We keep getting the same request from university departments and astronomy clubs: a serious imaging telescope they can run from home, in its own dome, with nobody on site. I want us to build it as one product: a 508 mm reflector in a 3.4 m dome, about 30 sets a year. It should give sharp stars over a 45 mm image circle, slew at 4°/s and hold a star within 1 arcsecond through a five-minute exposure. Buyers fit a 5.2 kg camera and filter wheel and want room for 3.9 kg more, so the focuser has to carry 9.1 kg. The first sites are near 40° north. Later ones run from 25° to 60°, and I don't want different parts for them.

It stands outdoors all year, from -15 to +35 °C, with gusts of 30 m/s. If it rains, or the mains or network drops, it must close itself within two minutes. The plot is 6.5 m square with the dome in the middle, and nothing may pass the fence, open or shut. The buyer's slab has a conduit in it with 24 V, 12 V and data. One person must be able to get inside for service with the roof shut. The whole set goes on one trailer, so keep it under 850 kg.

Aim for a build cost of about €60,000, optics included. We're a machining and sheet shop. We have no lay-up room for fibreglass, and we can't grind threads, so don't count on either. Tell me honestly what you can't prove on paper.

**Design reasoning**

**What the sky and the site ask for**

The mount must carry the tube smoothly, the dome must follow it, and the roof must close without outside help. The heaviest cases are the tube held out level, a storm on the shut dome, and the shutters at the ends of their travel. A gust of 30 m/s gives 0.5 × 1.2 × 30² = 540 Pa.

**Fitting a swinging tube into 3.4 m**

A fork mount would keep the tube central. But the camera reaches 538 mm behind the declination axis, so a fork needs arms longer than that, set over 0.7 m apart and machined in line. A German equatorial mount repeats one compact axis unit instead, which suits our machines and the cost aim. Its price is a set of counterweights and a tube that swings 570 mm off the crossing of the axes.

The tube's front corner lies √(883² + 950²) = 1,297 mm from that crossing. The crossing stands 192 mm off the dome's centre, so the tube sweeps to about 1,490 mm. The cornice inside the wall is at 1,500 mm, which leaves only some 10 mm, so the pier has to be placed within a few millimetres. Nor can the tube slide forward to balance 3.9 kg more at the camera: that takes about 25 mm, and it would strike.

The slit is 1,084 mm wide. Around a 508 mm beam that leaves 288 mm each side above the lower shutter's drive, so the dome can follow in steps.

**A tube that keeps its focus as the night cools**

Aluminium struts would shrink 962 × 23e-6 × 10 = 0.22 mm between the mirrors in 10 K, and the secondary magnifies that about six times at the focus. I use 25.4 mm carbon tubes, bonded into turned ends whose balls are clamped in milled nodes. The aluminium dovetail still grows, so its front end stands on two thin leaves that give along the tube.

Mirrors and lenses are bought. Two 90 mm corrector lenses flatten the field that two mirrors alone would blur.

The focuser's drawtube runs on five track rollers over hard strips. Its lead screw is chosen for 150 N, and 9.1 kg at the zenith needs 89 N, plus some 15 N for the drawtube and its fittings.

**Two axes from one design**

Each axis has an 80 mm steel shaft with a 50 mm bore, in two preloaded taper roller bearings. Right ascension is the worse case: about 200 kg sits 0.18 m ahead of its front bearing. That is 350 N m, or 8 MPa in the shaft, so stiffness sets the size and the bore is free for cables.

Tube and camera make about 69 kg × 0.57 m = 39 kg m. Five stainless weights on a 50 mm bar give the same, and slide for trim.

A servo turns a worm through a 2:1 belt, and the worm drives a 240-tooth bronze wheel. The 0.8 N m servo gives 0.8 × 480 × 0.33 = 127 N m. Fitting 3.9 kg without rebalancing asks for up to 3.9 × 9.81 × 0.78 = 30 N m, and starting a slew a few more. At 420 rpm the axis can turn at 5.2°/s. The worm's lead angle is 1.9°, so it locks itself and needs no brake.

We can't grind a thread, so the worm is chased in steel that is already quenched and tempered, and isn't heated again. That leaves some periodic error. An absolute ring encoder directly on each shaft, at 26 bits or 0.02 arcsecond a step, lets the controller take it out.

**Any latitude on one pier**

The base turns ±10° on the pier, and the polar housing tilts between two side plates from 0 to 90°. One jack screw can't cover that, so it pushes on a screw in one of four holes, each good for 25°. The pier is a welded 220 × 4 mm steel pipe.

**Opening the roof inside the fence**

One flap from sill to crown would fold out to 1,720 + 1,656 = 3,376 mm, past the fence at 3,250. One sliding panel over the whole slit would have to run so far down the back that it met the wall. So there are two shutters: the upper slides back 67.5° and the lower, 0.91 m high at its skin, folds out.

The upper weighs about 50 kg and needs some 600 N m when open, its worst place. Pinion and rack give 24 × 43.6 × 0.9 = 940 N m. Its followers run in a closed channel, so wind can't lift it.

The lower weighs about 14 kg. Open, it would ask 54 N m of its crank even without its spring, and the gear motor gives 90. Shut, the rod's line passes only 54 mm from the hinge pins, so a stalled motor would load them with over 1 kN; a cam switch must stop it as the ribs seat.

**Skins without fibreglass**

Quarter shells and shutters are ASA sheet, 7.5 to 10 mm thick, formed hot over raised tools. Two tools make all four quarters, which suits 30 sets a year and the cost aim. Ribs are cut flat by laser and glued in. The slit's square rims are glued boxes, because formed sheet can't turn such an edge.

ASA grows about 57e-6 per kelvin more than aluminium: 1,700 × 40 × 57e-6 = 3.9 mm. It is therefore never glued to aluminium, and the long joints are bolted in slots that give 4 mm each way.

The wall is eight panels of rolled and welded aluminium, mostly 2 mm. In steel of the same thickness those skins would add 15.5 m² × 2 mm × 5,150 kg/m³ = 160 kg and break the trailer limit.

**Turning and holding down the dome**

The dome ring rolls on eight castors. Eight guide rollers centre it, and their flanges hold it down. Rolling drag of 3 % on 3 kN at 1.62 m is about 145 N m; motor, pinion and track give 9 × 39.2 × 0.9 = 317 N m.

In the design gust, suction of 0.8 × 540 × 9.1 m² is 3.9 kN. Less the weight of the dome, about 300 kg, that is some 240 N a guide if only four of them bear it.

**Power across a turning joint**

A slip ring 3 m across would be costly and wet. The dome has its own 12 V, 7 Ah battery and solar panel, and the wall has another pair. At an estimated 3.5 Wh a day, even half of its 84 Wh lasts 12 days without sun. Radios carry commands. Rain, or five minutes without a link, shuts the roof.

The mount takes its supply from the slab's conduit. Cables rise inside the pier and through both hollow shafts to the tube.

**Building and reaching it**

The axis units are built on the bench and go on the anchored pier, then the weights, then the tube. The wall is set up round them, the ring is laid on its castors, and the finished cupola is lifted on. A worm block slides back and lifts out with the tube in place. A hand crank turns either shutter if its battery is flat.

**Checked against the brief**

- Aperture and dome: met, 508 mm and 3.4 m.
- Image circle: to be tested. I estimate stars of 5 µm rms on the axis and 12 µm at 26 mm off it.
- Focuser load: the drive force is met; stiffness under 9.1 kg is to be tested.
- Slewing at 4°/s: met by the mount, with 5.2 available. The dome follows at 2.7°/s.
- Tracking to 1 arcsecond: to be tested.
- Latitude: the mount covers 25° to 60°. The 10 mm gap at the cornice is worked out only for 40°. Other sites need the pier re-placed and the sweep checked, so this is open.
- Closing: met on paper for rain in still air, with about 9 s for the lower shutter and then 71 s for the upper. Missed for a lost network or supply, as the roof first waits out five minutes of silence; that wait must come down to about 30 s. Not shown in the design gust: square on the open lower shutter it puts 540 × 1.1 × 0.46 = 270 N m on the hinge, and over 200 on a crank that gives 90. A stronger crank drive is needed, or a wind sensor that shuts the roof earlier; neither is in the model yet.
- Temperature: to be tested. If the skins are fitted near 20 °C and stay below 60 °C in the sun, they grow 3.9 mm more than the aluminium where 4 is allowed, and grades of ASA differ. The bought sheet's growth must be measured, and the slots lengthened if it is higher.
- Gusts: to be tested, as the guides won't share the load evenly. The uplift with the slit open is higher and has still to be worked out.
- Fence: met. The open lower shutter reaches 2.76 m from the centre, against 3.25.
- Supply: open. The servos peak at 2 × 3.3 = 6.6 A on 24 V, and camera, focuser and fans take about 4 A on 12 V. The buyer must confirm 7.5 A and 5 A at the conduit.
- Access: met, but the doorway is 860 × 1,150 mm clear, so one stoops.
- Mass: estimated at 735 kg, but to be weighed, as the dome may come out up to 100 kg heavier than that allows for. That would leave 15 kg under the 850.
- Cost: not costed, so optics and parts must be priced against the €60,000 before release. The repeated axis unit, the two shell tools and the flat-cut ribs serve it.

design.py (build123d, millimetres) builds the pieces and their assembly, and ends with product, the parts list, where each made piece names the folder of its shop programs. Its other words: bodies: what moves as one, the first standing still; joins: how the copies of a body hold; joints: a tree, each at 0 in the pose drawn; stops: copies that meet at the end of a range; loops: pins that close a linkage; couples: gears, screws, belts and cables; springs: their two ends; cables: drawn only; order: each copy with the way it comes from, and how far; show: about six seconds of the product at work; stands: false if it is held, hung or bolted down; mounted: what a wall, door or bench holds; yearly: how many are made in a year; spec: the ratings, loads, sizes and flows of such a product; drives: what moves each axis; tools: tool points with their payload. Part 1 of 6:

FILE: design.py
"""Robotic 508 mm truss telescope on a German equatorial mount, in a 3.4 m dome with two shutters."""
import math
from contextlib import contextmanager

from build123d import *
from build123d import SkipClean


PITCH = {3: 0.5, 4: 0.7, 5: 0.8, 6: 1, 8: 1.25, 10: 1.5, 12: 1.75, 16: 2}
TAP_DRILL = {3: 2.5, 4: 3.3, 5: 4.2, 6: 5, 8: 6.8, 10: 8.5, 12: 10.2, 16: 14}
CLEAR = {3: 3.4, 4: 4.5, 5: 5.5, 6: 6.6, 8: 9, 10: 11, 12: 13.5, 16: 17.5}
COUNTERBORE = {4: 8, 5: 9.5, 6: 11, 8: 15, 10: 18}
CAP_HEAD = {3: (5.5, 2.5), 4: (7, 3), 5: (8.5, 4), 6: (10, 5), 8: (13, 6), 10: (16, 8), 12: (18, 10), 16: (24, 14)}  # across, key
BUTTON_HEAD = {3: (5.7, 1.65, 2), 4: (7.6, 2.2, 2.5), 5: (9.5, 2.75, 3), 6: (10.5, 3.3, 4), 8: (14, 4.4, 5)}  # across, high, key
NUT = {6: (10, 5.2), 8: (13, 6.8)}  # across flats, high
NYLON_COLLAR = {6: (9.4, 7), 8: (12.2, 9.2)}  # across, height of the whole nut
WASHER = {6: (6.4, 12, 1.6), 8: (8.4, 16, 1.6), 10: (10.5, 20, 2)}  # bore, across, thick
SCREW_LENGTHS = (6, 8, 10, 12, 16, 20, 25, 30, 35, 40, 45)
BOND = 0.1  # glue line or weld gap under a formed panel and at its trimmed edges
SLIDE, SLOT_W, WIDE_WASHER = 4, 9, (6.4, 18, 1.6)  # ASA slides on aluminium, 4 each way at the dome's radius in 40 K; the washer is ISO 7093

PANELS = 8
SECTOR = 360 / PANELS
WALL_IN, WALL_T, DOOR_T, WALL_H = 1655, 2, 4, 1484
WALL_R, DOOR_R = WALL_IN + WALL_T, WALL_IN + DOOR_T
FOOT_R, FOOT_T, ANCHOR_R, ANCHOR_ANGLE = 1580, 4, 1600, 13
WALL_RIB_W, WALL_RIB_T = 54, 6
WALL_BOLT_R, WALL_BOLT_Z = 1622, (150, 500, 850, 1200)
SHELF_R, DRIVE_SHELF_R, SHELF_T, SHELF_Z = 1502, 1485, 6, 1400
CORNICE_Z, FASCIA_TOP, LINING_SHEET = (1375, 1442), 1506, 1.5  # the cornice and the fascia above it hide castors, guide rollers and track
PILASTER_X, PILASTER_HALF, PILASTER_BACK, PILASTER_T, PILASTER_ROUND = 1500, (105, 148), 1628, 3, 20  # PILASTER_HALF: at its face and at its back edges
PILASTER_SCREW_Z, RIB_EAR = (325, 1025), 30
FRAME_HALF, FRAME_Z = 620, (30, 1370)  # round the doorway
DOOR_HALF, DOOR_Z, DOOR_GAP, DOOR_LAP = 450, (110, 1290), 3, 15
DOOR_TAPE = 4.2  # 4 of foam on its adhesive backing, squeezed by 30% in the door's gap
DOOR_HINGE_Z, DOOR_RANGE, LOCK_Z, LOCK_IN, LOCK_D = (300, 1100), 150, 900, 50, 19
DOOR_PANEL, SERVICE_PANEL = 3, 4  # counted from +x
WALL_BOXES = ((-150, 700), (150, 700))  # along the wall, height
HINGE_LONG, HINGE_WIDE, HINGE_T, KNUCKLE, HINGE_HOLE, HINGE_PITCH = 100, 42, 4, 4, 28, 50

# ---- Dome ring and its drive
RING_R, RING_OUT, RING_T, TRACK_T = 1560, 1684, 8, 12
MODULE, TRACK_TEETH, PINION_TEETH, BACKLASH = 4, 784, 20, 1
TRACK_R, TRACK_OUT, TRACK_BOLT_R, TRACK_BOLT_ANGLES = MODULE * TRACK_TEETH / 2, 1604, 1589, (-18, -4.5, 4.5, 18)
PINION_R, PINION_HUB, PINION_FACE, PINION_SET = MODULE * PINION_TEETH / 2, (36, 16), 11, 10  # PINION_SET: from the motor's face
CASTOR_R, CASTOR_WHEEL, CASTOR_HOLES = 1622, (80, 28), (36, 76)
GUIDE_D, GUIDE_H, GUIDE_BORE, GUIDE_POST_H = 40, 18, 16, 86
GUIDE_R, GUIDE_SET = RING_R - GUIDE_D / 2 - 0.5, 3  # GUIDE_SET: each way in its slot
DRIVE_ANGLE = 25 * 360 / TRACK_TEETH  # from the middle of the service panel
DRIVE_H, DRIVE_HALF, DRIVE_W, DRIVE_WALL, DRIVE_FEET = 50, 55, 76, (3, 11, 5), (50, 150)  # DRIVE_WALL: top, legs, feet
GUARD_T, GUARD_X, GUARD_Z, GUARD_BOLTS = 3, (-53, 26), (24, 97), ((-20, 35), (20, 35))
GEARMOTOR_D, GEARMOTOR_L, GEARMOTOR_PILOT, GEARMOTOR_PCD, GEARMOTOR_SHAFT = 62, 160, 40, 52, (14, 38)
GEARMOTOR_KEY, KEY_PLAY = (5, 9, 15, 35), 0.3  # DIN 6885: wide, top from the axis, from and to along the shaft
OVERRIDE_D, OVERRIDE_Y, OVERRIDE_KEY = 24, (-45, 22), 7  # the hand drive on each shutter's gearbox, and its hexagon
HAND_CRANK, HAND_CRANK_AT, HAND_CRANK_CLIPS = (10, 1300, 110), (3, 45, 10), (600, 1150)  # across, long, throw; pilaster, along it, height; heights on the crank
HAND_CRANK_WEBS = (120, 280)

DOME_Z, DOME_R, SHELL_T, SKIRT, GORE = 1500, 1700, 7.5, 130, 10
SLIT, RAIL_T, RIM_X, RIM_R = 542, 8, 600, 1668  # SLIT: half the opening
BAND_X, BAND_T, RIM_WALL_T, RIM_RIB_T, RIM_END = 543, 5, 3, 6, 89.99  # the rim is a glued box, since formed sheet can't turn a square edge
RAIL_R, RAIL_IN, RAIL_SLIM = RIM_R - BAND_T - SLIDE, 1570, 1620
FOLLOWER_D, FOLLOWER_R, FOLLOWER_ANGLES = 19, 1636, (104.5, 137, 170)
RIB_T, FLANGE_T, CROWN_SEAL_T, CROWN_GAP, DAM_R = 12, 10, 12, 9, 1730  # CROWN_GAP: what the seal is squeezed to
BACKING_T, BACKING_R, BACKING_SPAN, PORT_D = 3, (1580, 1656), (34, 172), 22  # closes the followers' slot
REAR_Y, BEAM_T, BEAM_FOOT, BEAM_BOX, BEAM_BOX_TOP = 440, 10, 1510, (60, 4), 1545  # BEAM_BOX: across, wall
BEAM_BOLT_R, BEAM_BOLT_ANGLES, BEAM_GUSSET, BEAM_GUSSET_X = 1592, (98.3, 100.1, 101.9), (52, 60), (-45, 45)
RAIL_BOLT_R, SLIT_FLANGE_R, SLIT_BOLT_ANGLES, REAR_BOLT_ANGLES = 1593, 1610, (36, 52, 68, 84), range(112, 180, 16)
BASE_FLANGE_R, BASE_SCREW_R, CLEAT, CLEAT_R, CLEAT_ANGLE, CLEAT_BOLTS = 1640, 1662, (46, 50, 36), 1650, 2, (26, 23)  # CLEAT_BOLTS: apart, height
RIM_SCREW_ANGLES, SKIRT_SCREW_ANGLES = [10.5 + 6.5 * k for k in range(6)], (14, 31, 48)
SEAM_RIB_W, SEAM_BOLT_ANGLES = 45, (5, 20, 35, 50, 64)
BRACKET_LEAN, BRACKET_RISE = 23, {1: 12.5, -1: 11}  # where the four bolts sit, right and left
BOLT_PATTERN, SPACER_L = (70, 50), 6
SOLAR_AZIMUTH, SOLAR_RISE, SOLAR_BOLTS, SOLAR_SIZE = -57.5, 6.7, 120, (140, 255, 17)
WEDGE_X, WEDGE_HALF, WEDGE_LEG, WEDGE_T, WEDGE_EAR = (-60, 48), 86, 128, 3, 99  # WEDGE_X: top and foot, from the bolts; WEDGE_EAR: the panel's screws
DOME_WEDGE, WALL_WEDGE = (34, 12), (55, 55)  # slope, and how far the top stands off: the wall's reaches out past the dome's skirt
SEAL_T, SEAL_Z, SEAL_ROOM = 3, (-155, -118), 15  # SEAL_ROOM: under the skirt seal, which turns with the dome, to the wall's wedge
WALL_SOLAR = (540, DOME_Z + SEAL_Z[0] - SEAL_ROOM + WEDGE_X[0])  # along the wall, and the height of its bolts
SILL_Z, SILL_OUT, SILL_IN, SILL_T, SILL_BOLTS = 40, 1710, 1560, 3, ((-1638, -90), (-1638, -10))
BOX, BOX_T, BOARD, BOARD_HOLES, BATTERY = (200, 130, 85), 2, (110, 80, 1.6), (100, 70), (151, 94, 65)
BOX_BACK, BOX_POST_D = 2, 10  # what the floor has more than the walls; the posts for the lid's screws
PAD_T, STANDOFF_H, REED, REED_LEAD = 18, 14, (28, 12, 6), -40  # REED_LEAD: along the wall
CLIP_H, RADIO, RADIO_Z, FUSE_BLOCK, FUSE_X = 11, (50, 28, 12), (55, 22), (12, 32, 18), 89.5
DOME_STOP_AT, DOME_STOP = (70, 38), (22, 45)  # on the lid of the dome's controller; its barrel, across and long
WALL_RUNS = {"solar": (-10, 900), "drive": (320, 1060, 720), "home": (REED_LEAD, 1180, 880), "stop": (200, 250)}  # along the wall, heights of the clips
ROOF_RUN, ROOF_CLIPS = 60, (116, 137, 158, 172)

# ---- Shutters: angles rise from the front horizon over the crown
UPPER_R, UPPER_T, UPPER_HALF, UPPER_MID, UPPER_SPAN, UPPER_TRAVEL = 1805, 10, 614, 136, 37.5, 67.5
UPPER_RIB_ANGLES, SHUTTER_RIB_W, LIP_T = (104.2, 137, 171.7), 40, 8
SHUTTER_BOLT_ANGLES, SHUTTER_FIXED, RACK_BOLT_R, CHEEK_BOLT_R, APRON_R = range(108, 169, 15), 138, 1772, 1690, 1706
EDGE_BOLT_X, EDGE_BOLT_ANGLE = 310, 101.5
CHEEK_X, CHEEK_IN, BAR_ANGLE, BAR_R, BAR_W, BAR_T, BAR_BEND = 532, 1621, 99.8, 1646, 20, 10, (-95, 230, 46)
ROLLER_D, ROLLER_H = 45, 25
RACK_TEETH, RACK_USED, RACK_AHEAD, PINION_ANGLE = 872, 169, 4, 102.5
RACK_R = MODULE * RACK_TEETH / 2
MOTOR_BOX_X, MOTOR_BOX_Y, MOTOR_BOX_Z, MOTOR_BOX_SCREWS = (-62, 198), 300, (1612, 1680, 1708), ((-45, 1632), (170, 1632))
MOTOR_ANGLE, MOTOR_ANGLE_Z, MOTOR_ANGLE_MITRE, MOTOR_ANGLE_SCREWS = (60, 100, 8), (1617, 1695), 25, ((-14, 1627), (-14, 1660))
SHUTTER_REED_X = (-44, 100)  # open and shut
SHUTTER_OVERRIDE = (36, -40)  # from the motor's axis and from its face
LOWER_R, LOWER_T, LOWER_HALF, LOWER_TOP, LOWER_TRAVEL = 1791, 7.5, 603, 960, 90
LOWER_AXIS, LOWER_HINGE_X = (-SILL_OUT - 10, SILL_Z + KNUCKLE), 270
LOWER_FOOT = SILL_Z + 2 * KNUCKLE
LOWER_RIB_ANGLES, LOWER_SIDE_X, LOWER_LIP_R, HINGE_RIB_IN = (15, 28), 513, 1645, 1745
STRINGER_ANGLE, STRINGER_W, STRINGER_TOP = 6, 25, 445
HORN_ANGLE, HORN_R = 37.5, (1662, 1650)  # the tip of the ramp on each lip
PIN_PLATE_R, PIN_PLATE_SCREW_R, PIN_PLATE_SCREW_ANGLES, PIN_LUG_R = 1676, 1688, (3, 7.5, 12.5), 11
ROD_PIN, SPRING_PIN = (-1654, 284), (-1654, 134)  # with the shutter shut
CRANK_AXIS, CRANK_L, CRANK_T, CRANK_ENDS, ROD_L, ROD_EYE, ROD_END_W, ROD_GAP = (1500, 400), 230, 15, (26, 12), 390, 36, 12, 4  # CRANK_AXIS: forward, up
CRANK_CASE, CRANK_WORM, CRANK_CAN = (110, 62), (-40, -31, 48, (-62, 58)), (62, 92)  # across, thick; the worm's housing: back, in from the face, across, from and to; the motor under it
CRANK_PCD, CRANK_SHAFT, CRANK_KEY, CRANK_SET = 65, (19, 19), (6, 12, 2, 18), 3  # CRANK_SET: from the gear case's face
CRANK_ARM, ARM_BOLTS = (42, 45, 106), ((1545, -20), (1545, 20))  # CRANK_ARM: past the motor's axis, above and below it
BRACKET_X, BRACKET_T, BRACKET_W, SPRING_ANCHOR_R = SLIT + RAIL_T, 4, 70, 1550
SPRING_D, SPRING_WIRE, SPRING_COILS, SPRING_FREE = 30, 3.5, 43, 193

# ---- Pier and polar base: from the elevation pivot, x to the north
# The axes cross 192 from the dome's centre, so the tube sweeps to 1491 and stays inside cornice and crank drive
PIVOT, NORTH, LATITUDE, HOUR = (-45, -130, 1255), 13, 40, 4.5
AZIMUTH_X, BASE_Z, PLATE_T = 45, -186, 20
PIER_D, PIER_WALL, PIER_FOOT_D, PIER_FOOT_T, PIER_ANCHOR_R, GUSSET = 220, 4, 480, 12, 205, (110, 250, 10)
PIER_H = PIVOT[2] + BASE_Z - PLATE_T
BASE_X, BASE_HALF, BASE_CORNER, BASE_NOTCH = (-115, 190), 175, 70, (166, 96)  # BASE_NOTCH: room for the gear case at low latitudes
AZIMUTH_RANGE, AZIMUTH_LOCK_R, POST_R, POST_D, PUSH_Z, PUSH_X, BUSH_D = 10, 140, 152, 16, BASE_Z + 26, (-25, 100), 60
PUSH_W, PUSH_WINDOW = 34, (76, 24)
SIDE_T, SIDE_R, SIDE_SCREW_X, ELEVATION_LOCK_R, TRUNNION_D = 25, 105, (-20, 45, 110), (58, 86), 30
JACK_X, JACK_Y, JACK_Z, LUG_Y, LUG_T, LUG_SCREW_X = (-115, -90), 45, -156, 25, 20, (-6, 89, 114)
LUG_R, LUG_PIN_R, LUG_LATITUDES, LUG_PIN = 168, 156, (5, 30, 55, 80), 1  # where each hole hangs plumb, and the one in use
PUSH_L, PUSH_BACK, JACK_L, JACK_BACK = 130, 20 * 360, 150, 54 * 360  # screws: length, and how far they turn back for a full swing
RA_RANGE, DEC_RANGE = 112.5, 140
STOP_Z, STOP_OUT, STOP_HALF, STOP_T = 850, 135, 45, 4

# ---- Axis unit, the same for right ascension and declination: z along the axis, x toward the worm. Inside
HOUSING, HOUSING_ROUND, HOUSING_CORNER, HOUSING_BORE, HOUSING_SCREWS = (164, 206, 218), 15, 12, 124, (114, 114)  # HOUSING_ROUND: the centre of its round back, from the axis toward its flat base
BEARING_BORE, BEARING_D, BEARING_T, CUP_W, CONE_W = 80, 140, 28.25, 22, 26  # 30216
FRONT_SEAT, REAR_SEAT, SHAFT_END, SHAFT_TOP, SHAFT_BORE, SHIELD_T = -18, -190, -237, 46, 50, 0.5
WEB_Z, WHEEL_TEETH, WHEEL_FACE, WHEEL_BORE, HUB_SCREW_R = (33, 40), 240, 16, 116, 47
CLUTCH_D, LINING_T, PLUG_R, PLUG_D, PLUG_PLAY, PLUG_L, CLUTCH_SCREW_L, CLUTCH_TIP_R = 164, 1, 70, 12, 0.05, 28.5, 30, 1.25  # PLUG_L: on its axis
WORM_R, WORM_NECK_R, WORM_Z, WORM_HALF, WORM_BACKLASH, WORM_BEARING = 15, 9.5, 32, 20, 0.02, (15, 35, 11)  # 7202 B
WORM_X, WORM_LEAD = WHEEL_TEETH / 2 + WORM_R, math.pi  # module 1
WORM_HELIX = math.degrees(math.atan(1 / (2 * WORM_R)))
BELT_PITCH, BELT_TEETH, BELT_W, BELT_Y, PULLEY_TEETH, BELT_CENTRES = 3, 65, 9, 72.5, (40, 20), 51.62
MOTOR_X, SERVO_D, SERVO_L, SERVO_PCD, SERVO_PILOT = WORM_X + BELT_CENTRES, 42, 108, 35, 25
SERVO_SLIDE, SERVO_CLOCK, DRIVE_SHIFT = 1.5, 30, 21  # the servo's travel each way to tension the belt; its first screw; how far the block slides back to lift out
BLOCK_X, BLOCK_Y, BLOCK_T, BLOCK_H, WORM_NUT = (114, 162, 209), 43, 16, 42, (36, 1.5, 26)  # BLOCK_X: front, back, end; WORM_NUT: thread, pitch, bore
WINDOW_CORNER = 6  # the worm block's window for the wheel ends squarely across the bore
LEAF_X, LEAF_T, LEAF_R, BLOCK_FOOT_T, BLOCK_SCREW_X, PLUNGER_Z, BACK_STOP_Z = 122, 2, 6, 12, (110, 136), 38, 23
CASE_R, CASE_WALL, CASE_END, CASE_HALF, CASE_FLOOR, CASE_H, LID_T, LID_SEAM = 132, (9, 8, 14), 245, 89, 8, 56, 5, 112  # CASE_WALL: round, sides, end
CASE_CORNER, AXIS_LOCK, GREASE_PORT = (30, 18), (-98, 47, 55), (-90, 33, 24)  # outside, inside; angle, height, stud; angle, height, across
GREASE_COVER, GREASE_COVER_T, GREASE_SCREWS = (-125, -65), 1.5, ((-119, 13), (-71, 13))  # angles; angle and height
ENCODER_RING, ENCODER_BORE, ENCODER_SCREW_R = (150, 10, 17), 130, 70  # across, thick, height of its underside
READER, READER_SCREWS, ENCODER_SHIELD_R, CASE_SOCKET = ((75.8, 90), (-18, 18)), ((83, -11), (83, 11)), 96, (174, -71)
HUB_Z, HUB_D, HUB_NECK_D, HUB_PILOT, HUB_BOLTS, HUB_BOLT_SEAT = (63, 80), 206, 160, (70, 4), (76, 164), 23
READER_SEAT, SADDLE_SINK = 13, 10.5  # the screws stop short of what lies behind their threads
END_STOP_R, END_STOP_AHEAD, FELT = 112, 8, (161, 180, 3)  # END_STOP_AHEAD: degrees from a stop screw to the post at the end of a range; FELT: bore, across, thick
END_STOP_ANGLE = 205  # of the post, which puts the stop screws between the hub's bolts and its clutch screws
LID_RELIEF, LID_RELIEF_D = (130, 100), 32  # a scallop in each side of the drive lid, where the declination gear case passes
RA_FRONT, RA_LIFT, DEC_FRONT = 172, 46, 135  # ahead of the pivot and above it; from the crossing of the axes
DEC_X = RA_FRONT + HUB_Z[1] + HOUSING[0] / 2
COVER_H, COVER_FLOOR, SOCKET_PITCH, COVER_SOCKETS = 72, 5, 1.5, ((-32, -62), (0, -62), (32, -62))
PORT_X, PORT_KNOB = -33, (-58, -55)  # PORT_KNOB: x, and along the axis from the port
END_T, END_FLOOR, CONE_L, CONE_SEAT, CONE_SCREW_R = 47, 15, 120, 55, 51
WEIGHT_SHAFT, WEIGHT_T, WEIGHT_D = (50, 530), 70, (170, 200)
WEIGHT_Z = (-352, -442, -542, -635, -712)  # lower faces, from the crossing of the axes
SADDLE_L, SADDLE_T, SADDLE_STEP = 340, 20, 12
JAW_L, JAW_T, JAW_LIP, JAW_SCREW_X, JAW_HEEL = 260, 26, 16, (-110, 0, 110), 3

# ---- Tube: z along the light from the back face, -y toward the dovetail
TUBE_L, TUBE_BALANCE = 1194, 244
END_RING_D, BACK_T, BACK_BORE, BACK_POCKET = 626, 19, 120, (110, 262, 9)
MID_RING_D, MID_Z, RING_LAYER, RING_BORE, LAYER_SCREW = 690, 434, 12, 546.4, (320, 12)
END_NODE_R, MID_NODE_R = 295, 327
NODE_W, NODE_H, NODE_BODY, NODE_CAP, NODE_GAP, NODE_SLOPE = 70, 42, 22, 18, 0.3, 35
BALL_D, BALL_AT, NODE_SCREW_Y, NODE_FOOT = 20, (19, 27), (17, 33), (22, -11)
STRUT_D, STRUT_BORE, SOCKET_D, SLEEVE_D, SLEEVE_END, SLEEVE_FLOOR = 25.4, 22.4, 25.5, 30, 62, 34  # 1 inch carbon tube, bonded in a drilled socket
SHROUD_R, SHROUD_T = END_NODE_R - NODE_BODY, 1
DOVETAIL_W, DOVETAIL_T, DOVETAIL_Y, DOVETAIL_ANGLE = 195, 20, 335, 60
DOVETAIL_LEAF, DOVETAIL_SLOT, DOVETAIL_ROOT, DOVETAIL_TIE = 4, 10, 20, 12  # the expansion joint
POST_AT, POST, POST_SCREW = (68, -292), (36, 35, 25), 11
PRIMARY_D, PRIMARY_Z, PRIMARY_RADIUS, MIRROR_BACK, MIRROR_HUB_D, MIRROR_HUB_TOP, MIRROR_SCREW_R = 521, 90, 3048, 30, 110, 150, 83
BED_T, BED_Z, MIRROR_PADS = 2, (69, 79), (60, 25)  # silicone: a band round the hub at the primary's centre of mass; three pads on the secondary, radius and across
RETAINER_THREAD, RETAINER_D, RETAINER_Z, RETAINER_PAD_T = (106, 1.5), 136, (93.5, 105.5), 4
LENS_D, LENS_T, LENS_Z = 90, 10, (94, 110)
LENS_RADII = ((-205, -330), (138, 190))  # rear and front face of each N-BK7 lens, plus if it bulges forward: stars 5 um rms across on the axis, 12 at 26 off it
BAFFLE_D, BAFFLE_Z = (112, 124), (379, 570)
SECONDARY_D, SECONDARY_Z, SECONDARY_RADIUS = 191, (1052.5, 1079.5), 2025
BACK_FOCUS = 223  # behind the back face, at a focal length of 3450
CELL_D, CELL_Z, SPIDER_HUB_D, SPIDER_HUB_Z, TILT_SCREW_R = 198, (1029, 1096), 192, 1102, 65
CELL_BORE, CELL_LIP, CELL_LAND, CELL_SCREW_Z = 192.1, (94.6, 1054.2), 0.6, 1089  # CELL_LIP: radius, height
VANE_T, VANE_FOOT, VANE_OFFSET, VANE_H, VANE_SCREW_Z = 2, (4, 9), 11, (42, 58), (1134, 1166)
FAN, FAN_R, FAN_ANGLES, FAN_HOLES = (80, 25), 185, (90, 210, 330), 71.5
FOCUSER_FLANGE, FOCUSER_D, FOCUSER_L, FOCUSER_FLAT, FOCUSER_SCREWS = (206, 14), 150, 83, 81, (94, (-20, 35, 90, 145, 200))
DRAWTUBE_D, DRAWTUBE_BORE, DRAWTUBE_FLANGE, FOCUS_RANGE = 89, 80, (130, 12), (-16, 17)
DRAWTUBE_END = -(FOCUSER_L - FOCUS_RANGE[0] + DRAWTUBE_FLANGE[1])
FOCUS_ROLLERS, FOCUS_ROLLER_D = ((90, -48), (210, -28), (210, -69), (330, -28), (330, -69)), 19
FOCUS_LEAD, FOCUS_ROLLER_W, FOCUS_TRACK, FOCUS_TRACK_R, FOCUS_TRACK_Z = 1.5, 10, (92, 12, 1.5), 44.6, -48  # FOCUS_TRACK: its pocket
PRELOAD_SCREW, PRELOAD_D, THRUST_PAD_T, DISC_STACK_H = 14, (5.2, 10), 3, 4.5  # the stack stands 5 high when free
FOCUS_Y, FOCUS_HOUSING, FOCUS_HOUSING_SCREWS, ARM_T = -108, (60, 101, 40), ((-18, -170), (18, -170)), 8
CAMERA_Z, ADAPTER_SCREW_R = -165, 57.5
CONTROLLER_AT, CONTROLLER = (-215, 35), (64, 124, 28)
FINDER_Y, FINDER_RING_Z, FINDER_SCREW_Y, FINDER_T = 425, (-48, 70), (274, 298), 12


# ---------------------------------------------------------------- Drawing aids
UP, DOWN, PLUS_X, MINUS_X, PLUS_Y, MINUS_Y = (0, 0, 1), (0, 0, -1), (1, 0, 0), (-1, 0, 0), (0, 1, 0), (0, -1, 0)
ON_FLOOR = (Align.CENTER, Align.CENTER, Align.MIN)
VIA = "via"  # marks a point that an arc passes through


def sin(a):
    return math.sin(math.radians(a))


def cos(a):
    return math.cos(math.radians(a))


def tan(a):
    return math.tan(math.radians(a))


def leg(hypotenuse, *others):
    return math.sqrt(hypotenuse**2 - sum(v * v for v in others))


def polar(r, a):
    return (r * cos(a), r * sin(a))


def bolt_circle(r, count, first=0):
    return [polar(r, first + 360 * k / count) for k in range(count)]


def corners(length, width, x=0, y=0):
    return [(x + i * length / 2, y + j * width / 2) for i in (-1, 1) for j in (-1, 1)]


def at(spots, z):
    return [(x, y, z) for x, y in spots]


def arc(r, a, b):
    return [polar(r, a), (*polar(r, (a + b) / 2), VIA), polar(r, b)]


def band(inner, outer, a, b):
    return arc(outer, a, b) + arc(inner, b, a)


def crown(r, x0, x1):
    """An arc of radius r about the origin, above it, from x0 to x1."""
    return [(x0, leg(r, x0)), ((x0 + x1) / 2, leg(r, (x0 + x1) / 2), VIA), (x1, leg(r, x1))]


def arc_slot(r, width, a, b):
    """A round-ended slot on radius r, for a pin that goes from angle a to b."""
    def tip(angle, way):
        return (r * cos(angle) - way * width / 2 * sin(angle), r * sin(angle) + way * width / 2 * cos(angle), VIA)
    return arc(r + width / 2, a, b) + [tip(b, 1)] + arc(r - width / 2, b, a) + [tip(a, -1)]


def sketch(points, plane=Plane.XY):
    """A closed outline of lines and arcs."""
    runs = zip(points, points[1:] + points[:1], points[2:] + points[:2])
    edges = [Edge.make_three_point_arc(a, b[:2], c) if len(b) == 3 else Edge.make_line(a, b) for a, b, c in runs if len(a) == 2]
    with BuildSketch(plane) as outline:
        add(Face(Wire(edges)), clean=False)
    return outline.sketch


def turned(profile):
    """Revolves a profile of (radius, z) about z."""
    revolve(sketch(profile, Plane.XZ), Axis.Z)


def block(x, y, z, mode=Mode.ADD):
    with Locations((sum(x) / 2, sum(y) / 2, sum(z) / 2)):
        Box(abs(x[1] - x[0]), abs(y[1] - y[0]), abs(z[1] - z[0]), mode=mode)


def seat(point, way):
    """The place of a screw or tool that enters at point and points along way."""
    return Location(Plane(origin=point, z_dir=-Vector(way)))


def sink(points, way, profile):
    """Cuts a round hole of (radius, depth) steps at each point."""
    outline = [(0, profile[0][1]), *profile] + ([(0, profile[-1][1])] if profile[-1][0] else [])
    tool = Solid.revolve(Face(Wire.make_polygon([(r, 0, -depth) for r, depth in outline])), 360, Axis.Z)
    add([seat(point, way) * tool for point in points], clean=False, mode=Mode.SUBTRACT)


def drilled(points, way, d, depth, above=0):
    sink(points, way, [(d / 2, -above), (d / 2, depth)])


def counterbored(points, way, m, depth, head):
    sink(points, way, [(COUNTERBORE[m] / 2, 0), (COUNTERBORE[m] / 2, head), (CLEAR[m] / 2, head), (CLEAR[m] / 2, depth)])


def tapped(points, way, m, depth):
    """A blind thread, with its core hole three pitches deeper."""
    core, floor = TAP_DRILL[m] / 2, depth + 3 * PITCH[m]
    sink(points, way, [(m / 2, 0), (m / 2, depth), (core, depth), (core, floor), (0, floor + core / tan(59))])


def slotted(spots, angles, t, width=SLOT_W):
    """Slots through a flat piece that lies about z = 0, each along its angle."""
    with BuildSketch() as slots:
        for spot, a in zip(spots, angles):
            with Locations(spot):
                SlotCenterToCenter(2 * SLIDE, width, rotation=a)
    extrude(slots.sketch, t, both=True, mode=Mode.SUBTRACT)


def bevel_to_skin(r, low, high):
    """Bevels the rim of a flat piece that lies about z = 0 to a sphere of radius r, less the glue line. Its faces lie low and high from the sphere's centre."""
    half = abs(high - low) / 2
    revolve(sketch([(0, -half), (leg(r, low) - BOND, -half), (leg(r, high) - BOND, half), (0, half)], Plane.XZ), Axis.Z, mode=Mode.INTERSECT)


def keyway(key, length):
    wide, top, _, _ = key
    block((0, top + KEY_PLAY), (-wide / 2, wide / 2), (0, length), Mode.SUBTRACT)


def bend_radius(t):
    return t if t < 3 else 1.5 * t


def folded(line, t, plane=Plane.XZ):
    """The section of a sheet of thickness t whose middle follows line, with rounded bends."""
    points, sides = [Vector(p) for p in line], ([], [])
    ways = [(b - a).normalized() for a, b in zip(points, points[1:])]
    lefts = [Vector(-way.Y, way.X) for way in ways]
    for side, offset in zip(sides, (t / 2, -t / 2)):
        side.append(tuple(points[0] + lefts[0] * offset)[:2])
        for k in range(1, len(points) - 1):
            turn, r = math.copysign(1, ways[k - 1].cross(ways[k]).Z), bend_radius(t) + t / 2
            middle, half = (lefts[k - 1] + lefts[k]).normalized(), ways[k - 1].get_angle(ways[k]) / 2
            centre = points[k] + middle * (turn * r / cos(half))
            a, b, c = [tuple(centre + n * (offset - turn * r))[:2] for n in (lefts[k - 1], middle, lefts[k])]
            side += [a, (*b, VIA), c]
        side.append(tuple(points[-1] + lefts[-1] * offset)[:2])
    return sketch(sides[0] + sides[1][::-1], plane)


def curved(r, t, half, z, mode=Mode.ADD):
    """Rolled sheet of outer radius r about z, half degrees to each side of +x."""
    extrude(sketch(band(r - t, r, -half, half), Plane.XY.offset(z[0])), z[1] - z[0], mode=mode)


def wall_angle(along):
    return math.degrees(along / WALL_R)


def wall_holes(spots, d):
    for along, z in spots:
        drilled([(*polar(DOOR_R, wall_angle(along)), z)], (*polar(-1, wall_angle(along)), 0), d, 2 * DOOR_T, above=1)


def inner_teeth(teeth, first, count):
    """Teeth of a large inner gear, from the middle of a gap at angle first to the middle of another."""
    r, step, points = MODULE * teeth / 2, 360 / teeth, []
    root, tip = r + 1.25 * MODULE, r - MODULE
    narrow, wide = [math.degrees((math.pi * MODULE / 4 + BACKLASH / 2 + (r - v) * tan(20)) / r) for v in (root, tip)]
    for k in range(count):
        a = first + k * step
        points += [polar(root, a + narrow), polar(tip, a + wide), polar(tip, a + step - wide), polar(root, a + step - narrow)]
    return [polar(root, first), *points, polar(root, first + count * step)]


# ---------------------------------------------------------------- Wall
DOOR_EDGE, LINING_HALF = DOOR_HALF - DOOR_GAP / 2, SECTOR / 2 - 0.02
PILASTER_H = CORNICE_Z[0] - FOOT_T - 2 * SLIDE
SOLAR_HOLES = [(0, -SOLAR_BOLTS / 2), (0, SOLAR_BOLTS / 2)]
SOLAR_LEAD, WEDGE_CABLE = -22, 25  # the lead's holes: below the bolts, and down the slope
SOLAR_SCREWS = [(0, -WEDGE_EAR), (0, WEDGE_EAR)]


def hinge_holes(side):
    return [(DOOR_EDGE + side * HINGE_HOLE, z + k * HINGE_PITCH / 2) for z in DOOR_HINGE_Z for k in (-1, 1)]


BOX_HOLES = [spot for along, z in WALL_BOXES for spot in corners(*BOLT_PATTERN, along, z)]
WALL_SOLAR_HOLES = [(WALL_SOLAR[0] + y, WALL_SOLAR[1]) for _, y in SOLAR_HOLES] + [(WALL_SOLAR[0], WALL_SOLAR[1] + SOLAR_LEAD)]


def make_wall_panel():
    with BuildPart() as part:
        curved(WALL_R, WALL_T, SECTOR / 2, (0, WALL_H))
    return part.part


def make_service_panel():
    with BuildPart() as part:
        add(make_wall_panel())
        wall_holes(BOX_HOLES + WALL_SOLAR_HOLES, 7)
    return part.part


def make_door_panel():
    with BuildPart() as part:
        curved(DOOR_R, DOOR_T, SECTOR / 2, (0, WALL_H))
        curved(DOOR_R + 1, DOOR_T + 2, wall_angle(DOOR_HALF), DOOR_Z, Mode.SUBTRACT)
        wall_holes(hinge_holes(1), 7)
    return part.part


def make_door_frame():
    with BuildPart() as part:
        curved(WALL_IN - BOND, WALL_T, wall_angle(FRAME_HALF), FRAME_Z)
        curved(WALL_R, 3 * WALL_T, wall_angle(DOOR_HALF - DOOR_LAP), (DOOR_Z[0] + DOOR_LAP, DOOR_Z[1] - DOOR_LAP), Mode.SUBTRACT)
        wall_holes(hinge_holes(1), 7)
    return part.part


def make_cornice():
    """Welded to the shelf's edge, it is the head of the recess."""
    with BuildPart() as part:
        curved(SHELF_R - BOND, LINING_SHEET, LINING_HALF, CORNICE_Z)
    return part.part


def make_fascia():
    """Stands on the shelf, a step behind the cornice."""
    with BuildPart() as part:
        curved(SHELF_R + LINING_SHEET, LINING_SHEET, LINING_HALF, (SHELF_Z, FASCIA_TOP))
    return part.part


def pilaster_section(depth, back):
    """What lies behind its face, from a depth under that face to x = back."""
    narrow, wide = PILASTER_HALF
    splay = math.degrees(math.atan2(wide - narrow, PILASTER_BACK - PILASTER_X))
    x, y = PILASTER_X + PILASTER_ROUND, narrow - PILASTER_ROUND * tan(45 - splay / 2)
    side = [(x + u, y + v, *via) for u, v, *via in arc(PILASTER_ROUND - depth, 180, 90 + splay)]
    side.append((back, side[-1][1] + (back - side[-1][0]) * tan(splay)))
    return sketch(side + [(u, -v, *via) for u, v, *via in side[::-1]], Plane.XY.offset(FOOT_T + SLIDE))


def make_pilaster():
    """Covers the ribs and bolts of a joint; its splayed sides are those of two recesses. Cables pass behind its edges."""
    with BuildPart() as part:
        extrude(pilaster_section(0, PILASTER_BACK), PILASTER_H, dir=UP)
        extrude(pilaster_section(PILASTER_T, PILASTER_BACK), PILASTER_H, dir=UP, mode=Mode.SUBTRACT)
        drilled([(PILASTER_X, WALL_RIB_T / 2, z) for z in PILASTER_SCREW_Z], PLUS_X, CLEAR[4], PILASTER_T)  # large, so that it can grow
    return part.part


def make_door():
    with BuildPart() as part:
        curved(DOOR_R, DOOR_T, wall_angle(DOOR_HALF - DOOR_GAP), (DOOR_Z[0] + DOOR_GAP, DOOR_Z[1] - DOOR_GAP))
        wall_holes(hinge_holes(-1), 7)
        wall_holes([(LOCK_IN - DOOR_HALF, LOCK_Z)], LOCK_D + 0.4)
    return part.part


def make_wall_rib():
    """Its two ears carry the pilaster."""
    with BuildPart() as part:
        tip, edge = PILASTER_X + PILASTER_T, WALL_IN - WALL_RIB_W
        ears = [(x, z + k * RIB_EAR) for z in PILASTER_SCREW_Z[::-1] for x, k in ((edge, 0.7), (tip, 0.3), (tip, -0.3), (edge, -0.7))]
        extrude(sketch([(edge, FOOT_T), (WALL_IN - BOND, FOOT_T), (WALL_IN - BOND, SHELF_Z - SHELF_T), (edge, SHELF_Z - SHELF_T), *ears]), WALL_RIB_T / 2, both=True)
        drilled([(WALL_BOLT_R, z, WALL_RIB_T / 2) for z in WALL_BOLT_Z], DOWN, CLEAR[8], WALL_RIB_T)
        tapped([(tip, z, 0) for z in PILASTER_SCREW_Z], PLUS_X, 3, 11)
    return part.part


ANCHORS = [polar(ANCHOR_R, -ANCHOR_ANGLE), polar(ANCHOR_R, ANCHOR_ANGLE)]


def make_wall_foot():
    with BuildPart() as part:
        extrude(sketch(band(FOOT_R, WALL_IN - BOND, -SECTOR / 2, SECTOR / 2)), FOOT_T)
        drilled(at(ANCHORS, 0), UP, CLEAR[10], FOOT_T)
    return part.part


def turn(spots, angle):
    return [(x * cos(angle) - y * sin(angle), x * sin(angle) + y * cos(angle)) for x, y in spots]


def make_wall_shelf(inner=SHELF_R):
    with BuildPart() as part:
        extrude(sketch(band(inner, WALL_IN - BOND, -SECTOR / 2, SECTOR / 2)), SHELF_T)
        for side in (-1, 1):
            drilled(at(turn([(x, y) for x, y in corners(*CASTOR_HOLES, CASTOR_R) if y * side < 0], side * SECTOR / 2), 0), UP, 6, SHELF_T)
        with BuildSketch():
            with Locations((GUIDE_R, 0)):
                SlotCenterToCenter(2 * GUIDE_SET, CLEAR[10])
        extrude(amount=SHELF_T, mode=Mode.SUBTRACT)
    return part.part


def make_drive_shelf():
    """The drive slides out through the open notch, with the dome in place."""
    with BuildPart() as part:
        add(make_wall_shelf(DRIVE_SHELF_R))
        with BuildSketch(Plane.XY.rotated((0, 0, DRIVE_ANGLE))):
            SlotCenterPoint((DRIVE_SHELF_R, 0), (TRACK_R - PINION_R, 0), GEARMOTOR_D + 6)
        extrude(amount=SHELF_T, mode=Mode.SUBTRACT)
        drilled(at(turn(corners(*DRIVE_FEET, TRACK_R - PINION_R), DRIVE_ANGLE), 0), UP, 6, SHELF_T)
        drilled([(*polar(WALL_IN - CLIP_H, wall_angle(REED_LEAD)), 0)], UP, 9, SHELF_T)
    return part.part


GUIDE_POST_PROFILE = [(0, 0), (14, 0), (14.5, 0.5), (14.5, GUIDE_POST_H), (GUIDE_BORE / 2 - 0.1, GUIDE_POST_H), (GUIDE_BORE / 2 - 0.1, GUIDE_POST_H + 22), (GUIDE_BORE / 2 - 0.6, GUIDE_POST_H + 22.5), (0, GUIDE_POST_H + 22.5)]
GUIDE_PROFILE = [(GUIDE_BORE / 2 + 0.5, 0), (GUIDE_D / 2 - 1, 0), (GUIDE_D / 2, 1), (GUIDE_D / 2, GUIDE_H - 2), (GUIDE_D / 2 + 10, GUIDE_H - 2), (GUIDE_D / 2 + 10, GUIDE_H + 4), (GUIDE_BORE / 2, GUIDE_H + 4), (GUIDE_BORE / 2, 0.5)]


def make_guide_post():
    with BuildPart() as part:
        turned(GUIDE_POST_PROFILE)
        tapped([(0, 0, 0)], UP, 10, 22)
        tapped([(0, 0, GUIDE_POST_PROFILE[-1][1])], DOWN, 6, 13)
    return part.part


def make_guide_roller():
    """Centres the dome ring; its flange holds the ring down in a wind."""
    with BuildPart() as part:
        turned(GUIDE_PROFILE)
    return part.part


def gearmotor_holes(place, t):
    way = place.z_dir
    drilled([place.origin], way, GEARMOTOR_PILOT + 0.4, t)
    drilled([place.from_local_coords(spot) for spot in bolt_circle(GEARMOTOR_PCD / 2, 4, 45)], way, CLEAR[5], t)


def make_drive_bracket():
    with BuildPart() as part:
        (top, legs, feet), x, toe = DRIVE_WALL, (-DRIVE_W / 2, DRIVE_W / 2), DRIVE_FEET[1] / 2 + 12
        block(x, (-toe, toe), (0, feet))
        block(x, (-DRIVE_HALF, DRIVE_HALF), (0, DRIVE_H + top))
        block(x, (legs - DRIVE_HALF, DRIVE_HALF - legs), (0, DRIVE_H), Mode.SUBTRACT)
        gearmotor_holes(Plane.XY.offset(DRIVE_H), top)
        drilled(at(corners(*DRIVE_FEET), 0), UP, 8, feet)  # large, to set the mesh
        drilled([(x, -DRIVE_HALF, z) for x, z in GUARD_BOLTS], PLUS_Y, 6, 2 * DRIVE_HALF)
    return part.part


GUARD_Y = DRIVE_HALF + BOND + GUARD_T


def make_pinion_guard():
    """Keeps fingers out of the dome drive's teeth."""
    with BuildPart() as part:
        (back, front), (low, high) = GUARD_X, GUARD_Z
        block((back, front + 4), (-GUARD_Y, GUARD_Y), (low, high - 6))
        block(GUARD_X, (-GUARD_Y, GUARD_Y), GUARD_Z)
        block((back + GUARD_T, front + 4), (GUARD_T - GUARD_Y, GUARD_Y - GUARD_T), (low, high - GUARD_T), Mode.SUBTRACT)
        drilled([(x, -GUARD_Y, z) for x, z in GUARD_BOLTS], PLUS_Y, CLEAR[6], 2 * GUARD_Y)
    return part.part


PINION_PROFILE = [(7.5, 0), (PINION_HUB[0] / 2 - 0.5, 0), (PINION_HUB[0] / 2, 0.5), (PINION_HUB[0] / 2, PINION_HUB[1]), (PINION_R + MODULE, PINION_HUB[1]),
                  (PINION_R + MODULE, PINION_HUB[1] + PINION_FACE), (7, PINION_HUB[1] + PINION_FACE), (7, 0.5)]


def make_pinion():
    base, root, tip, step = PINION_R * cos(20), PINION_R - 1.25 * MODULE, PINION_R + MODULE, 360 / PINION_TEETH

    def half_width(r):
        pressure = math.degrees(math.acos(min(base / r, 1)))
        return step / 4 + math.degrees(tan(20) - tan(pressure)) - 20 + pressure

    radii = (base, (base + PINION_R) / 2 - 0.4, PINION_R, (PINION_R + tip) / 2, tip)
    gap = []
    for side, flank in ((-1, radii[::-1]), (1, radii)):
        points = [polar(r, step / 2 + side * (step / 2 - half_width(r))) for r in flank]
        points = [(*p, VIA) if k % 2 else p for k, p in enumerate(points)]
        wall = step / 2 - half_width(base)
        foot = [polar(root + 2.3, step / 2 + side * wall), (*polar(root + 0.55, step / 2 + side * (wall - 0.9)), VIA), polar(root, step / 2 + side * (wall - 2.4))]
        gap += points + foot if side < 0 else foot[::-1] + points
    with BuildPart() as part:
        turned(PINION_PROFILE)
        for k in range(PINION_TEETH):
            extrude(sketch(gap + [polar(tip + 3, step / 2)], Plane.XY.rotated((0, 0, k * step)).offset(PINION_HUB[1])), PINION_FACE, mode=Mode.SUBTRACT)
        keyway(GEARMOTOR_KEY, PINION_HUB[1] + PINION_FACE)
        drilled([(GEARMOTOR_KEY[1] + KEY_PLAY, 0, PINION_HUB[1] / 2)], PLUS_X, 4, PINION_HUB[0] / 2)
    return part.part


# ---------------------------------------------------------------- Dome
DOME_IN = DOME_R - SHELL_T
TRACK_BOLTS = [polar(TRACK_BOLT_R, a) for a in TRACK_BOLT_ANGLES]
BASE_SCREW_ANGLES, REAR_SCREW_ANGLES = [SECTOR * k / 4 for k in (1, 3, 5)], (-SECTOR / 4, SECTOR / 4)  # in a shell's flange, and in the rear panel's
CLEAT_X, CLEAT_Y = polar(CLEAT_R, 1.5 * SECTOR + CLEAT_ANGLE)
CLEAT_HOLES = [(side * CLEAT_Y + k * CLEAT_BOLTS[0] / 2, CLEAT_BOLTS[1]) for side in (-1, 1) for k in (-1, 1)]
SLIT_FLANGE_X, BAND_IN, SHELL_EDGE = SLIT + RAIL_T + BACKING_T + FLANGE_T / 2, RIM_R - BAND_T - BOND, RIM_X - RIM_WALL_T


def make_ring_segment():
    with BuildPart() as part:
        extrude(sketch(band(RING_R, RING_OUT, -SECTOR / 2, SECTOR / 2)), RING_T)
        drilled(at(TRACK_BOLTS, 0), UP, CLEAR[6], RING_T)
        drilled([(*polar(BASE_SCREW_R, a), 0) for a in REAR_SCREW_ANGLES], UP, 6, RING_T)
        drilled([(*polar(CLEAT_R, side * CLEAT_ANGLE), 0) for side in (-1, 1)], UP, 8, RING_T)
    return part.part


def make_track_segment():
    with BuildPart() as part:
        extrude(sketch(inner_teeth(TRACK_TEETH, -SECTOR / 2, TRACK_TEETH // PANELS) + arc(TRACK_OUT, SECTOR / 2, -SECTOR / 2)), TRACK_T)
        drilled(at(TRACK_BOLTS, 0), UP, 6, TRACK_T)
    return part.part


def bracket_plane(side):
    """At the dome's centre, z toward the middle of the four bolts on that side of the slit."""
    return Plane(Rot(90 - BRACKET_RISE[side], 0, 0) * Rot(0, side * BRACKET_LEAN, 0))


SOLAR_PLANE = Plane(Rot(0, 0, SOLAR_AZIMUTH) * Rot(0, 90 - SOLAR_RISE, 0))  # x points down the shell

def rim_screws(side):
    """Each as (head, way), through the rim's band into the edge of the slit's flange."""
    return [((side * SLIT_FLANGE_X, -RIM_R * cos(a), RIM_R * sin(a)), (0, cos(a), -sin(a))) for a in RIM_SCREW_ANGLES]


def skirt_screws(side):
    """Each as (head, way), through the shell into the edge of its base flange."""
    return [((side * DOME_R * cos(a), -DOME_R * sin(a), FLANGE_T / 2), (-side * cos(a), sin(a), 0)) for a in SKIRT_SCREW_ANGLES]


def shell(side):
    """A quarter of the dome with its skirt, up to the rim of the slit."""
    outer, inner = [arc(r, 0, math.degrees(math.acos((SHELL_EDGE + BOND) / r))) for r in (DOME_R, DOME_IN)]
    section = [(side * p[0], -p[1], *p[2:]) for p in outer + inner[::-1]]
    axis = Axis((0, 0, 0), (0, -side, -side))
    for angle in range(-4, 76, GORE):  # the gores lie across the quarter
        revolve(sketch(band(DOME_IN, DOME_R, -50, 50), Plane((0, 0, 0), (side, 0, 0), (0, -1, 1))).rotate(axis, angle), axis, GORE, clean=False)
    block((side * (SHELL_EDGE + BOND), side * (DOME_R + 1)), (-DOME_R - 1, 0), (0, DOME_R), Mode.INTERSECT)
    extrude(sketch(section), SKIRT, dir=DOWN)
    block((-DOME_R - 1, DOME_R + 1), (-BOND, 1), (-SKIRT - 1, DOME_R), Mode.SUBTRACT)
    plane = bracket_plane(side)
    drilled([plane.from_local_coords((x, y, DOME_R)) for x, y in corners(*BOLT_PATTERN)], -plane.z_dir, 7, 2 * SHELL_T, above=1)
    for p, way in skirt_screws(side):
        drilled([p], way, CLEAR[5], SHELL_T + 1, above=1)


def make_right_shell():
    with BuildPart() as part, SkipClean():
        shell(1)
        drilled([SOLAR_PLANE.from_local_coords((x, y, DOME_R)) for x, y in SOLAR_HOLES + [(-SOLAR_LEAD, 0)]], -SOLAR_PLANE.z_dir, 7, 2 * SHELL_T, above=1)
    return part.part


def make_left_shell():
    with BuildPart() as part, SkipClean():
        shell(-1)
    return part.part


def rim_outline(inner, outer):
    return sketch([(inner, -SKIRT), (outer, -SKIRT), *band(inner, outer, 0, RIM_END)])


def make_rim_rib():
    """The shell's edge is glued to its face, and the band to its edge.."""
    with BuildPart() as part:
        extrude(rim_outline(leg(DOME_IN, SHELL_EDGE), BAND_IN), RIM_RIB_T / 2, both=True)
    return part.part


def make_rim_wall():
    """The outer side of the rim. It stands on the shell, and keeps rain and sun off the joint with the rib."""
    with BuildPart() as part:
        extrude(rim_outline(leg(DOME_R, SHELL_EDGE) + 2 * BOND, BAND_IN), RIM_WALL_T / 2, both=True)
    return part.part


def make_rim_band(side):
    """The flat white face of the rim, which reaches over the rail. It lies about z = 0, as an arch does."""
    with BuildPart() as part:
        extrude(rim_outline(RIM_R - BAND_T, RIM_R), (RIM_X - BAND_X) / 2, both=True)
        for a in RIM_SCREW_ANGLES:
            drilled([(*polar(RIM_R, a), side * ((RIM_X + BAND_X) / 2 - SLIT_FLANGE_X))], (*polar(-1, a), 0), CLEAR[4], BAND_T + 1, above=1)
    return part.part


def base_flange(a, b, angles):
    """Lies on the ring."""
    extrude(sketch(band(BASE_FLANGE_R, DOME_IN - BOND, a, b)), FLANGE_T / 2, both=True)
    slotted([polar(BASE_SCREW_R, angle) for angle in angles], angles, FLANGE_T)


def make_base_flange():
    with BuildPart() as part:
        base_flange(1, 1.5 * SECTOR - 1, BASE_SCREW_ANGLES)
        for a in SKIRT_SCREW_ANGLES:
            tapped([(*polar(DOME_IN - BOND, a), 0)], (*polar(-1, a), 0), 5, 15)
    return part.part


def make_rear_flange():
    with BuildPart() as part:
        base_flange(-17.5, 17.5, REAR_SCREW_ANGLES)
    return part.part


def make_slit_flange():
    """The wall of the slit: its lugs bolt the shell to the rail. In the rear shells its notch lies behind the followers' first port."""
    with BuildPart() as part:
        extrude(sketch(band(SLIT_FLANGE_R, BAND_IN, 0, RIM_END)), FLANGE_T / 2, both=True)
        with BuildSketch():
            for a in SLIT_BOLT_ANGLES:
                with Locations(polar(SLIT_FLANGE_R, a)):
                    RectangleRounded(2 * (SLIT_FLANGE_R - RAIL_BOLT_R + 20), 50, 12, rotation=a)
        extrude(amount=FLANGE_T / 2, both=True)
        slotted([polar(RAIL_BOLT_R, a) for a in SLIT_BOLT_ANGLES], SLIT_BOLT_ANGLES, FLANGE_T)
        with BuildSketch(Plane.XY.rotated((0, 0, 180 - FOLLOWER_ANGLES[0]))):
            SlotCenterPoint((SLIT_FLANGE_R, 0), (FOLLOWER_R, 0), PORT_D + 2 * SLIDE)
        extrude(amount=FLANGE_T, both=True, mode=Mode.SUBTRACT)
        for a in RIM_SCREW_ANGLES:
            tapped([(*polar(BAND_IN, a), 0)], (*polar(-1, a), 0), 4, 17)
    return part.part


def make_cleat():
    """Stands a rail on the ring."""
    with BuildPart() as part:
        (foot, wide, high), half = CLEAT, BRACKET_T / 2
        extrude(folded([(foot, half), (half, half), (half, high)], BRACKET_T), wide / 2, both=True)
        drilled([(CLEAT_X - SLIT - RAIL_T, 0, 0)], UP, CLEAR[8], BRACKET_T)
        drilled([(0, k * CLEAT_BOLTS[0] / 2, CLEAT_BOLTS[1]) for k in (-1, 1)], PLUS_X, CLEAR[6], BRACKET_T)
    return part.part


SEAM_BOLTS = [polar(DOME_IN - SEAM_RIB_W / 2 - 2, a) for a in SEAM_BOLT_ANGLES]


def make_seam_rib():
    with BuildPart() as part:
        extrude(sketch(band(DOME_IN - SEAM_RIB_W, DOME_IN - BOND, 0, 68)), RIB_T / 2, both=True)
        drilled(at(SEAM_BOLTS, RIB_T / 2), DOWN, CLEAR[8], RIB_T)
    return part.part


REAR_BOLTS = [polar(RAIL_BOLT_R, a) for a in REAR_BOLT_ANGLES]
RAIL_BOLT_ANGLES = sorted({*SLIT_BOLT_ANGLES, *(180 - a for a in SLIT_BOLT_ANGLES), *REAR_BOLT_ANGLES})
BEAM_BOLTS = [polar(BEAM_BOLT_R, a) for a in BEAM_BOLT_ANGLES]
REAR_HALF = SLIT - RIB_T
RING_CLEAR = leg(DOME_IN, REAR_HALF) + 0.5
CRANK_R, CRANK_RISE = math.hypot(*CRANK_AXIS), math.degrees(math.atan2(CRANK_AXIS[1], CRANK_AXIS[0]))
CRANK_SCREWS = bolt_circle(CRANK_PCD / 2, 4, CRANK_RISE + 45)


def make_left_rail():
    """The arch at each side of the slit. Here and in all arches x points to the front and y up."""
    with BuildPart() as part:
        front = [(RAIL_SLIM, -SKIRT), (leg(RAIL_R, SKIRT), -SKIRT), (0, RAIL_R, VIA)]
        rear = [(-leg(RAIL_R, SKIRT), -SKIRT), (-RING_CLEAR, -SKIRT), (-RING_CLEAR, 0)]
        extrude(sketch(front + rear + arc(RAIL_IN, 180, 31) + arc(RAIL_SLIM, 22, 0)), RAIL_T / 2, both=True)
        for side in (-1, 1):  # the feet, which stand on the ring
            block((side * (CLEAT_Y - CLEAT[1] / 2), side * (RAIL_SLIM + 10)), (0, CLEAT[2]), (-RAIL_T / 2, RAIL_T / 2))
        extrude(sketch(arc_slot(FOLLOWER_R + 0.3, FOLLOWER_D + 0.6, FOLLOWER_ANGLES[0] - UPPER_TRAVEL - 0.1, FOLLOWER_ANGLES[-1] + 0.1)), RAIL_T, both=True, mode=Mode.SUBTRACT)
        drilled(at([polar(RAIL_BOLT_R, a) for a in RAIL_BOLT_ANGLES] + CLEAT_HOLES + [(-y, z) for y, z in SILL_BOLTS], RAIL_T / 2), DOWN, CLEAR[6], RAIL_T)
        drilled(at(BEAM_BOLTS, RAIL_T / 2), DOWN, CLEAR[8], RAIL_T)
    return part.part


def make_right_rail():
    """Its arm carries the crank motor."""
    with BuildPart() as part:
        add(make_left_rail())
        arm, (past, above, below), root = Plane.XY.rotated((0, 0, CRANK_RISE)), CRANK_ARM, RAIL_SLIM + 10
        nose = [(CRANK_R - past + 25, above), (CRANK_R - past, above - 25), (CRANK_R - past, 25 - below), (CRANK_R - past + 25, -below)]
        extrude(sketch([(root, above), *nose, (root, -below)], arm), RAIL_T / 2, both=True)
        drilled(at([(CRANK_AXIS[0] + x, CRANK_AXIS[1] + y) for x, y in CRANK_SCREWS], RAIL_T / 2), DOWN, CLEAR[6], RAIL_T)
        drilled(at(turn(ARM_BOLTS, BRACKET_RISE[1]), RAIL_T / 2), DOWN, 6, RAIL_T)
    return part.part


def make_rail_backing():
    """Stitch-welded to the rail along both edges, it makes the slot a channel that holds the shutter down in a wind. The followers go in by its ports.
    In the finished dome each can be run to the first."""
    with BuildPart() as part:
        extrude(sketch(band(*BACKING_R, *BACKING_SPAN)), BACKING_T / 2, both=True)
        drilled([(*polar(RAIL_BOLT_R, a), BACKING_T / 2) for a in RAIL_BOLT_ANGLES if a < BACKING_SPAN[1]], DOWN, CLEAR[6], BACKING_T)
        drilled(at(BEAM_BOLTS, BACKING_T / 2), DOWN, CLEAR[8], BACKING_T)
        drilled([(*polar(FOLLOWER_R, a), BACKING_T / 2) for a in FOLLOWER_ANGLES], DOWN, PORT_D, BACKING_T)
    return part.part


def spherical(r, t, half, a, b):
    """A strip of a sphere, half to each side of the slit's middle, from angle a to b."""
    section = [(x, -y, *via) for x, y, *via in crown(r, -half, half) + crown(r - t, half, -half)]
    revolve(sketch(section, Plane.XY.rotated((-a, 0, 0))), -Axis.X, b - a)


def make_rear_panel():
    with BuildPart() as part:
        half = REAR_HALF - BOND
        spherical(DOME_R, SHELL_T, half, 100, 180)
        extrude(sketch(crown(DOME_R, -half, half) + crown(DOME_IN, half, -half)), -SKIRT)
        split(bisect_by=Plane.XZ.offset(-REAR_Y - CROWN_GAP), keep=Keep.BOTTOM)
    return part.part


def make_rear_rib():
    with BuildPart() as part:
        outer = leg(DOME_R, REAR_HALF)
        extrude(sketch(crown(outer, -REAR_Y, -outer) + [(-outer, -SKIRT), (-RING_CLEAR, -SKIRT), (-RING_CLEAR, 0)] + crown(RAIL_IN, -RAIL_IN, -REAR_Y)), RIB_T / 2, both=True)
        slotted(REAR_BOLTS, REAR_BOLT_ANGLES, RIB_T)
    return part.part


def make_head_beam():
    """Closes the slit at the crown and keeps rain from running in under the shutter. It is welded to the beam's box."""
    with BuildPart() as part:
        low, dam, shoulder = leg(DOME_R, REAR_Y), leg(DAM_R, REAR_Y), REAR_HALF
        extrude(sketch(crown(low, -SLIT, -shoulder) + crown(dam, -shoulder, shoulder) + crown(low, shoulder, SLIT) + [(SLIT, BEAM_FOOT), (-SLIT, BEAM_FOOT)]), BEAM_T / 2, both=True)
        drilled(at(MOTOR_BOX_SCREWS + MOTOR_ANGLE_SCREWS, BEAM_T / 2), DOWN, 6, BEAM_T)
        drilled([(ROOF_RUN, MOTOR_BOX_SCREWS[0][1] - 8, BEAM_T / 2)], DOWN, 12.5, BEAM_T)
    return part.part


BEAM_FACE, BEAM_BOX_HALF = REAR_Y - BEAM_T, SLIT - RAIL_T


def make_beam_box():
    """Takes the bending and the twist of the shutter's drive across to the rails."""
    with BuildPart() as part:
        across, wall = BEAM_BOX
        Box(2 * BEAM_BOX_HALF, across, across)
        Box(2 * BEAM_BOX_HALF, across - 2 * wall, across - 2 * wall, mode=Mode.SUBTRACT)
    return part.part


def make_beam_end():
    """Welded over each end of the box, and bolted flat to the rail under the cheek's way.."""
    with BuildPart() as part:
        land, (first, *_, last), inner, outer = 8, BEAM_BOLT_ANGLES, BEAM_BOLT_R - 18, BEAM_BOLT_R + 20
        front, under = BEAM_FACE - BEAM_BOX[0] - land, BEAM_BOX_TOP - BEAM_BOX[0] - land
        extrude(sketch([(-BEAM_FACE, under), (-front, under), polar(inner, first - 0.7), *arc(outer, first - 0.7, last), (-BEAM_FACE, BEAM_BOX_TOP + land)]), RAIL_T / 2, both=True)
        drilled(at(BEAM_BOLTS, RAIL_T / 2), DOWN, CLEAR[8], RAIL_T)
        drilled([(BEAM_BOX[0] / 2 - BEAM_FACE, BEAM_BOX_TOP - BEAM_BOX[0] / 2, RAIL_T / 2)], DOWN, 9, RAIL_T)  # vents the box
    return part.part


def make_beam_gusset():
    """Stands on the box and backs the plate under the motor."""
    with BuildPart() as part:
        foot, high = BEAM_GUSSET
        extrude(sketch([(8, 0), (foot, 0), (foot, 10), (10, high), (0, high), (0, 8)]), RAIL_T / 2, both=True)
    return part.part


def make_crown_seal():
    """On the back of the head beam: the rear panel's edge presses on its lower half, and the shut shutter's apron on its upper half.."""
    with BuildPart() as part:
        half = REAR_HALF - BOND
        extrude(sketch(crown(leg(DAM_R, REAR_Y), -half, half) + crown(leg(DOME_IN, REAR_Y + CROWN_SEAL_T), half, -half)), CROWN_SEAL_T / 2, both=True)
    return part.part
